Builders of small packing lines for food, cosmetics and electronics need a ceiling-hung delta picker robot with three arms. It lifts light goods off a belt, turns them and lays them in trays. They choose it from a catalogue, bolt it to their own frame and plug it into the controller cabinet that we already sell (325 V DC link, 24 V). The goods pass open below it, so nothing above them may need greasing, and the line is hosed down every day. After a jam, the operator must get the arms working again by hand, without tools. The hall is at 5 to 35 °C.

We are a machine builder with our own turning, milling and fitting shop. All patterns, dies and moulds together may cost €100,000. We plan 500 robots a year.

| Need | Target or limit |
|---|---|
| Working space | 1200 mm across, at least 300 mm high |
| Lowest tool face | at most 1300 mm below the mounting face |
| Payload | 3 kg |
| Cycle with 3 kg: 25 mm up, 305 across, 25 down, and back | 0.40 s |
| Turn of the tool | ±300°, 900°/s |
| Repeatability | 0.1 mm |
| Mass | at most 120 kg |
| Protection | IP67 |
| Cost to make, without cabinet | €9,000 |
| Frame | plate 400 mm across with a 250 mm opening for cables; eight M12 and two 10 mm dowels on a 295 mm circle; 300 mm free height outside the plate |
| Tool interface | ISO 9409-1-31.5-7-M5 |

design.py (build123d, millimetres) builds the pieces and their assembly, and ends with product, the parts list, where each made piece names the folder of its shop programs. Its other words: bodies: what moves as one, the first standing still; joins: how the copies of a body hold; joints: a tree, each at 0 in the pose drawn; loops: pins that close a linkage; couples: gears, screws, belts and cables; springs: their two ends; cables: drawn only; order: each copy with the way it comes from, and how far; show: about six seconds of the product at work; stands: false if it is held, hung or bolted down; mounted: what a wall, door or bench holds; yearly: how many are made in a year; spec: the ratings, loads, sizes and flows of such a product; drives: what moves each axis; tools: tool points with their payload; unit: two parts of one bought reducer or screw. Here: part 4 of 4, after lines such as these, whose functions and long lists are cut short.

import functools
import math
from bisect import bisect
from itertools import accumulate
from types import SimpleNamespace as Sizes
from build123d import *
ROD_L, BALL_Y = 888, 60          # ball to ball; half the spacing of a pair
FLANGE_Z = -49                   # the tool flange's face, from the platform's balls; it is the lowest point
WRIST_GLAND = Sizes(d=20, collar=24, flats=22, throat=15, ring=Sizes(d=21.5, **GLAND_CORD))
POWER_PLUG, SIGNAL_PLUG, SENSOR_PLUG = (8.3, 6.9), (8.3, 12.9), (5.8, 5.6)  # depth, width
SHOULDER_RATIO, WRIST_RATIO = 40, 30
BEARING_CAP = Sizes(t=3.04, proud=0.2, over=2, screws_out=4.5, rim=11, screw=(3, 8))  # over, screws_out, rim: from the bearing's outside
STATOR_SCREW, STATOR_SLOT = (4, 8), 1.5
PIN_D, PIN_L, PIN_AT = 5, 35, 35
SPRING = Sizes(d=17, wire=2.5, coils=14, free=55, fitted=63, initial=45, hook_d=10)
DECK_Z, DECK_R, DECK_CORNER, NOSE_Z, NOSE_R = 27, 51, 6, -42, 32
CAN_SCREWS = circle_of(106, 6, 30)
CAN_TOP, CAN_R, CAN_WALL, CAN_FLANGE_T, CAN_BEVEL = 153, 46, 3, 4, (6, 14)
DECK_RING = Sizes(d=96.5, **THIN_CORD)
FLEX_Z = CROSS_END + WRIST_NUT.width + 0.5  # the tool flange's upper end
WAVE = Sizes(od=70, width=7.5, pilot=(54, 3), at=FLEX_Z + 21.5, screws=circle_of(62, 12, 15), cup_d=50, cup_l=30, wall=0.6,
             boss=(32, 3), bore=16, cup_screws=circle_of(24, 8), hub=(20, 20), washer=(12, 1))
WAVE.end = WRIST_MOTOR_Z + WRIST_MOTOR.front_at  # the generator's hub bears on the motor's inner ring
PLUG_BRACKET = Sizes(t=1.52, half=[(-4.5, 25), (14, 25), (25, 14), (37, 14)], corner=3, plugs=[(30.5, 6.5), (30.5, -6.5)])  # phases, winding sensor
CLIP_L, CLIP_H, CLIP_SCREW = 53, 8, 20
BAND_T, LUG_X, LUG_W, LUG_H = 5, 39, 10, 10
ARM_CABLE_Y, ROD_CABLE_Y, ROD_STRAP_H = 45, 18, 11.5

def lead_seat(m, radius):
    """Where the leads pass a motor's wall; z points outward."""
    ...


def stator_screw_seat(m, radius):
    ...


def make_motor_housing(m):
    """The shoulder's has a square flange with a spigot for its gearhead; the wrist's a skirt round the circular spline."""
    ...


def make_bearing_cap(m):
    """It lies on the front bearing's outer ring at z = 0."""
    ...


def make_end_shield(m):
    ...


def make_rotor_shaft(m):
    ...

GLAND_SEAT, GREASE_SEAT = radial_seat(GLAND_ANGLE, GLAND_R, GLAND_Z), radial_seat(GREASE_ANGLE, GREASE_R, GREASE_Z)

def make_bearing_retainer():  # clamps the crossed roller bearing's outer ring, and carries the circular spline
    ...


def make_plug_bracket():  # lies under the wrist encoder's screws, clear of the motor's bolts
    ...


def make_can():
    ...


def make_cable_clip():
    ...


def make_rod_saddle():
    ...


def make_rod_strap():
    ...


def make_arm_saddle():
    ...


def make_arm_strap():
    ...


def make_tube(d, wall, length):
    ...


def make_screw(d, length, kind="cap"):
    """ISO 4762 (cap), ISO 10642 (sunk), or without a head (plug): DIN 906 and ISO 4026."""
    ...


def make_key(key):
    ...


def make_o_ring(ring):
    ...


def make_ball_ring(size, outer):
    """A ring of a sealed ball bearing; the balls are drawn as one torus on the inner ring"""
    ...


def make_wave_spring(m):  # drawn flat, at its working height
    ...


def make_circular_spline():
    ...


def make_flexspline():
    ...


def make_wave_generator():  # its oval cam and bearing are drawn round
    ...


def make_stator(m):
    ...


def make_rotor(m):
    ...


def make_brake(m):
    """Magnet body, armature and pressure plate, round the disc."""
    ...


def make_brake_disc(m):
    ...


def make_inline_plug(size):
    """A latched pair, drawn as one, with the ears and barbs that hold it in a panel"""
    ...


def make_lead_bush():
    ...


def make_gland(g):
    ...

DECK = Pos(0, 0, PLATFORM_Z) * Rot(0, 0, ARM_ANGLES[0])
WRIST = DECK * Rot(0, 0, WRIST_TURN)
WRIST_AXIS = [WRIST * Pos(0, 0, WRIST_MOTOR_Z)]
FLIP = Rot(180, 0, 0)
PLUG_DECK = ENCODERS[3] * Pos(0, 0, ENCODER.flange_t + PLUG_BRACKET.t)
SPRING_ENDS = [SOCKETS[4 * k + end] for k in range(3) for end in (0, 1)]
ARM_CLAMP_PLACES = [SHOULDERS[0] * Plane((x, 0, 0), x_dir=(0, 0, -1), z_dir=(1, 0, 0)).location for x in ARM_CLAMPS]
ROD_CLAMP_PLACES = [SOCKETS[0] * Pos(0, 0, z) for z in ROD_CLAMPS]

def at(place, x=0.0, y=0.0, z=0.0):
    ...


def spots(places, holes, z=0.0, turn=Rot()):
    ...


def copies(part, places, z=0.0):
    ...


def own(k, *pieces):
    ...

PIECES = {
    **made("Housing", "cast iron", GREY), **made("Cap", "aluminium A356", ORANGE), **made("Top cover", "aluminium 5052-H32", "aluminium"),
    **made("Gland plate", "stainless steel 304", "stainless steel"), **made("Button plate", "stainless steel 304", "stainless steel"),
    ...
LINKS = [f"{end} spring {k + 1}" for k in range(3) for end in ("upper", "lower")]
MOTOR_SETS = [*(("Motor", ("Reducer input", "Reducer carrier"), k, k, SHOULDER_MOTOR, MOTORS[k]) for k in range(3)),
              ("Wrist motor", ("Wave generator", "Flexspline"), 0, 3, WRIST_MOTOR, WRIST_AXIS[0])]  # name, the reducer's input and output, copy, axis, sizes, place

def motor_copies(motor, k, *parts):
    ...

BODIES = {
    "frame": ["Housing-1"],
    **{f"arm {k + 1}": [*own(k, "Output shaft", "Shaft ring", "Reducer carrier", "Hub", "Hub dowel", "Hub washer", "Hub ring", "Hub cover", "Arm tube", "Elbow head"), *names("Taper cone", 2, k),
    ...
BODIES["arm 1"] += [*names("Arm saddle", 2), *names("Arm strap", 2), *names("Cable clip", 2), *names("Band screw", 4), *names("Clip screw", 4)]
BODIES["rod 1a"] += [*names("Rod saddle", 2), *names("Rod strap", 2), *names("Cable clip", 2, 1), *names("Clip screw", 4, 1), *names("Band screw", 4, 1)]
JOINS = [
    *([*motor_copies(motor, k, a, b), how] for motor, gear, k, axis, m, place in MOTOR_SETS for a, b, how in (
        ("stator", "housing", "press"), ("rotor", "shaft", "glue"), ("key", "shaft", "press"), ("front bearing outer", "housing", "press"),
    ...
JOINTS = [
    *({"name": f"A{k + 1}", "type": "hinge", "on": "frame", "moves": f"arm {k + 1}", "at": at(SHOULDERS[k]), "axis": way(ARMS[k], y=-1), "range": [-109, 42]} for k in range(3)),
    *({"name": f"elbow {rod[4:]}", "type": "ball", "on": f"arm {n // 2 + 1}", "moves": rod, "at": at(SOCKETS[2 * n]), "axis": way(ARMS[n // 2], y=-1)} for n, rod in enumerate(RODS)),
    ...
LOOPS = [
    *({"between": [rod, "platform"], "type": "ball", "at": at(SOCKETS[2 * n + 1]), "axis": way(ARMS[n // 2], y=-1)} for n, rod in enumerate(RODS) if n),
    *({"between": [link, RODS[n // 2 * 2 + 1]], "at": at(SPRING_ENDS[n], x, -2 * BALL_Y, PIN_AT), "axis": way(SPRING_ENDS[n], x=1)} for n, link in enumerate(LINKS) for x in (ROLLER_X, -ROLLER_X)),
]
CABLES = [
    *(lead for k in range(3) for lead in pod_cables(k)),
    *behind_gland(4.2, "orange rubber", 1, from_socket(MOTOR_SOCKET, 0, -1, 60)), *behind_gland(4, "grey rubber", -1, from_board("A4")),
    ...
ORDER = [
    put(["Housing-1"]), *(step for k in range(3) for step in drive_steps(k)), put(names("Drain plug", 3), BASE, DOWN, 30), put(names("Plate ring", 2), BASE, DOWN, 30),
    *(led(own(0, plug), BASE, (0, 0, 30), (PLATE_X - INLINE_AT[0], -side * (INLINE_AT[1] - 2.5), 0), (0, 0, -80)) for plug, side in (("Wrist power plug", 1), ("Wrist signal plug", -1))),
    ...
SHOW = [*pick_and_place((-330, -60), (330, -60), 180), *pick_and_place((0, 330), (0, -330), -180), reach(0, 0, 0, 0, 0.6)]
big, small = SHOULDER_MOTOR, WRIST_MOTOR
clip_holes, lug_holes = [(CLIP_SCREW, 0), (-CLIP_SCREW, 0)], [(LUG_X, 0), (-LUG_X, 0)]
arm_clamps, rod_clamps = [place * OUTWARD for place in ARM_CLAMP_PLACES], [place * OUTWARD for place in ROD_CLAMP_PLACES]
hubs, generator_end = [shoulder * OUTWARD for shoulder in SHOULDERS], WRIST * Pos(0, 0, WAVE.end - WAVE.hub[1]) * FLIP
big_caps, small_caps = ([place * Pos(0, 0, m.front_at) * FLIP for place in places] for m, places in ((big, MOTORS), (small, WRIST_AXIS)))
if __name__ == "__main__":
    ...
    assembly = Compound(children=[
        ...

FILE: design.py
        WRIST * make_bearing_retainer(),  # Bearing retainer-1
        WRIST * make_circular_spline(),  # Circular spline-1
        *copies(make_screw(3, 12), spots([WRIST], WAVE.screws, WAVE.at + WAVE.width)),  # Spline screw
        WRIST * make_flexspline(),  # Flexspline-1
        *copies(make_screw(4, 10), spots([WRIST], WAVE.cup_screws, FLEX_Z + WAVE.boss[1])),  # Flexspline screw
        WRIST * make_wave_generator(),  # Wave generator-1
        generator_end * make_tube(WAVE.washer[0], (WAVE.washer[0] - 4.3) / 2, WAVE.washer[1]),  # Generator washer-1
        generator_end * Pos(0, 0, WAVE.washer[1]) * make_screw(4, 8),  # Generator screw-1
        *copies(make_motor_housing(small), WRIST_AXIS),  # Wrist motor housing
        *copies(make_screw(small.bolt, small.bolt_l), spots(WRIST_AXIS, small.bolts, small.flange_t)),  # Wrist motor bolt
        *copies(make_stator(small), WRIST_AXIS),  # Wrist motor stator
        *copies(make_rotor(small), WRIST_AXIS, small.stack_at),  # Wrist motor rotor
        *copies(make_rotor_shaft(small), WRIST_AXIS),  # Wrist motor shaft
        WRIST_AXIS[0] * Pos(small.key_floor, 0, small.key_at) * make_key(small.key),  # Wrist motor key-1
        *copies(make_ball_ring(small.front, True), WRIST_AXIS, small.front_at),  # Wrist motor front bearing outer
        *copies(make_ball_ring(small.front, False), WRIST_AXIS, small.front_at),  # Wrist motor front bearing inner
        *copies(make_bearing_cap(small), small_caps),  # Wrist motor bearing cap
        *copies(make_screw(*BEARING_CAP.screw, "sunk"), spots(small_caps, small.cap_screws, BEARING_CAP.t)),  # Wrist motor cap screw
        *copies(make_ball_ring(small.rear, True), WRIST_AXIS, small.rear_at),  # Wrist motor rear bearing outer
        *copies(make_ball_ring(small.rear, False), WRIST_AXIS, small.rear_at),  # Wrist motor rear bearing inner
        *copies(make_wave_spring(small), WRIST_AXIS, small.rear_at + small.rear[2]),  # Wrist motor wave spring
        WRIST_AXIS[0] * stator_screw_seat(small, small.stator_d / 2 - STATOR_SLOT + STATOR_SCREW[1]) * make_screw(*STATOR_SCREW, "plug"),  # Wrist motor stator screw-1
        WRIST_AXIS[0] * lead_seat(small, small.d / 2) * make_lead_bush(),  # Lead bush-1
        PLUG_DECK * Pos(0, 0, -PLUG_BRACKET.t) * make_plug_bracket(),  # Plug bracket-1
        PLUG_DECK * Pos(PLUG_BRACKET.plugs[0]) * make_inline_plug(POWER_PLUG),  # Wrist motor plug-1
        PLUG_DECK * Pos(PLUG_BRACKET.plugs[1]) * make_inline_plug(SENSOR_PLUG),  # Wrist sensor plug-1
        DECK * GLAND_SEAT * make_gland(WRIST_GLAND),  # Wrist gland-1
        DECK * GLAND_SEAT * Pos(0, 0, WRIST_GLAND.ring.depth / 2) * make_o_ring(WRIST_GLAND.ring),  # Wrist gland ring-1
        *copies(make_end_shield(small), WRIST_AXIS),  # Wrist motor end shield
        *copies(make_screw(small.screw, small.screw_l), spots(WRIST_AXIS, small.screws, small.brake_at)),  # Wrist motor shield screw
        *copies(make_brake(small), WRIST_AXIS, small.brake_at),  # Wrist motor brake
        *copies(make_brake_disc(small), WRIST_AXIS, small.brake_at),  # Wrist motor brake disc
        *copies(make_screw(small.screw, small.brake_screw_l), spots(WRIST_AXIS, small.brake_screws, small.encoder_at - small.screw - 1.5)),  # Wrist motor brake screw
        DECK * Pos(0, 0, DECK_Z - DECK_RING.depth / 2) * make_o_ring(DECK_RING),  # Can ring-1
        DECK * Pos(0, 0, DECK_Z) * make_can(),  # Motor can-1
        *copies(make_screw(4, 12), spots([DECK], CAN_SCREWS, DECK_Z + CAN_FLANGE_T)),  # Can screw
        *copies(make_arm_saddle(), ARM_CLAMP_PLACES),  # Arm saddle
        *copies(make_arm_strap(), [place * Rot(0, 0, 180) for place in ARM_CLAMP_PLACES]),  # Arm strap
        *copies(make_screw(4, 20), spots(arm_clamps, lug_holes, -LUG_H, FLIP) + spots(rod_clamps, clip_holes, -ROD_STRAP_H, FLIP)),  # Band screw
        *copies(make_rod_saddle(), ROD_CLAMP_PLACES),  # Rod saddle
        *copies(make_rod_strap(), ROD_CLAMP_PLACES),  # Rod strap
        *copies(make_cable_clip(), [*(place * Pos(0, ARM_CABLE_Y) for place in ARM_CLAMP_PLACES), *(place * Pos(0, ROD_CABLE_Y) for place in ROD_CLAMP_PLACES)]),  # Cable clip
        *copies(make_screw(4, 16), spots(arm_clamps, clip_holes, ARM_CABLE_Y + CLIP_H) + spots(rod_clamps, clip_holes, ROD_CABLE_Y + CLIP_H)),  # Clip screw
    ])

product = {
    "name": "Delta robot",
    "yearly": 500,
    "pieces": PIECES,
    "bodies": BODIES,
    "joins": JOINS,
    "joints": JOINTS,
    "loops": LOOPS,
    "couples": [{"follows": f"motor {axis + 1}", "drive": f"A{axis + 1}", "ratio": SHOULDER_RATIO if axis < 3 else -WRIST_RATIO, "between": own(k, *gear), "unit": True}
                for motor, gear, k, axis, m, place in MOTOR_SETS],
    # With 3 kg the shoulders give, level, about 92 m/s2 in the middle, 74 at 330 out and 63 at the rim, and up and down 133, 84 and 71; the cycle of 0.32 s asks for 60.
    # Run without rests over 25 / 305 / 25, that cycle asks 165 to 195 N m rms of the worst shoulder and 275 at the peak, with rotor and friction: 4.9 of the motor's 5.6 N m.
    "drives": [*({"joint": f"A{k + 1}", "by": motor_copies("Motor", k, "stator", "rotor"), "rated": 200, "peak": 350, "speed": 600, "brake": True} for k in range(3)),
               {"joint": "A4", "by": motor_copies("Wrist motor", 0, "stator", "rotor"), "rated": 10, "peak": 25, "speed": 1091, "brake": True}],
    "tools": [{"on": "Tool flange-1", "at": at(DECK, z=FLANGE_Z), "payload_kg": 3}],
    "cables": CABLES,
    "springs": [{"copy": f"Spring-{n + 1}", "from": [link, at(SPRING_ENDS[n], y=SPRING.fitted / 2 - BALL_Y, z=PIN_AT)], "to": [link, at(SPRING_ENDS[n], y=-SPRING.fitted / 2 - BALL_Y, z=PIN_AT)]} for n, link in enumerate(LINKS)],
    "order": ORDER,
    "show": SHOW,
    "stands": False,
    "mounted": ["Housing-1"],
    "spec": {"grams": 105000, "ip": 67, "mates": [["Tool flange-1", "PCD 31.5"]],
             "loads": [{"on": "Tool flange-1", "newtons": 400, "way": [0, 0, -1], "at": at(DECK, z=FLANGE_Z)},  # 3 kg lifted at 125 m/s2 near the middle, with its weight
                       {"on": "Platform-1", "newtons": 490, "way": [0, 0, -1], "at": at(DECK)}]},  # the platform's own 3.6 kg likewise
}
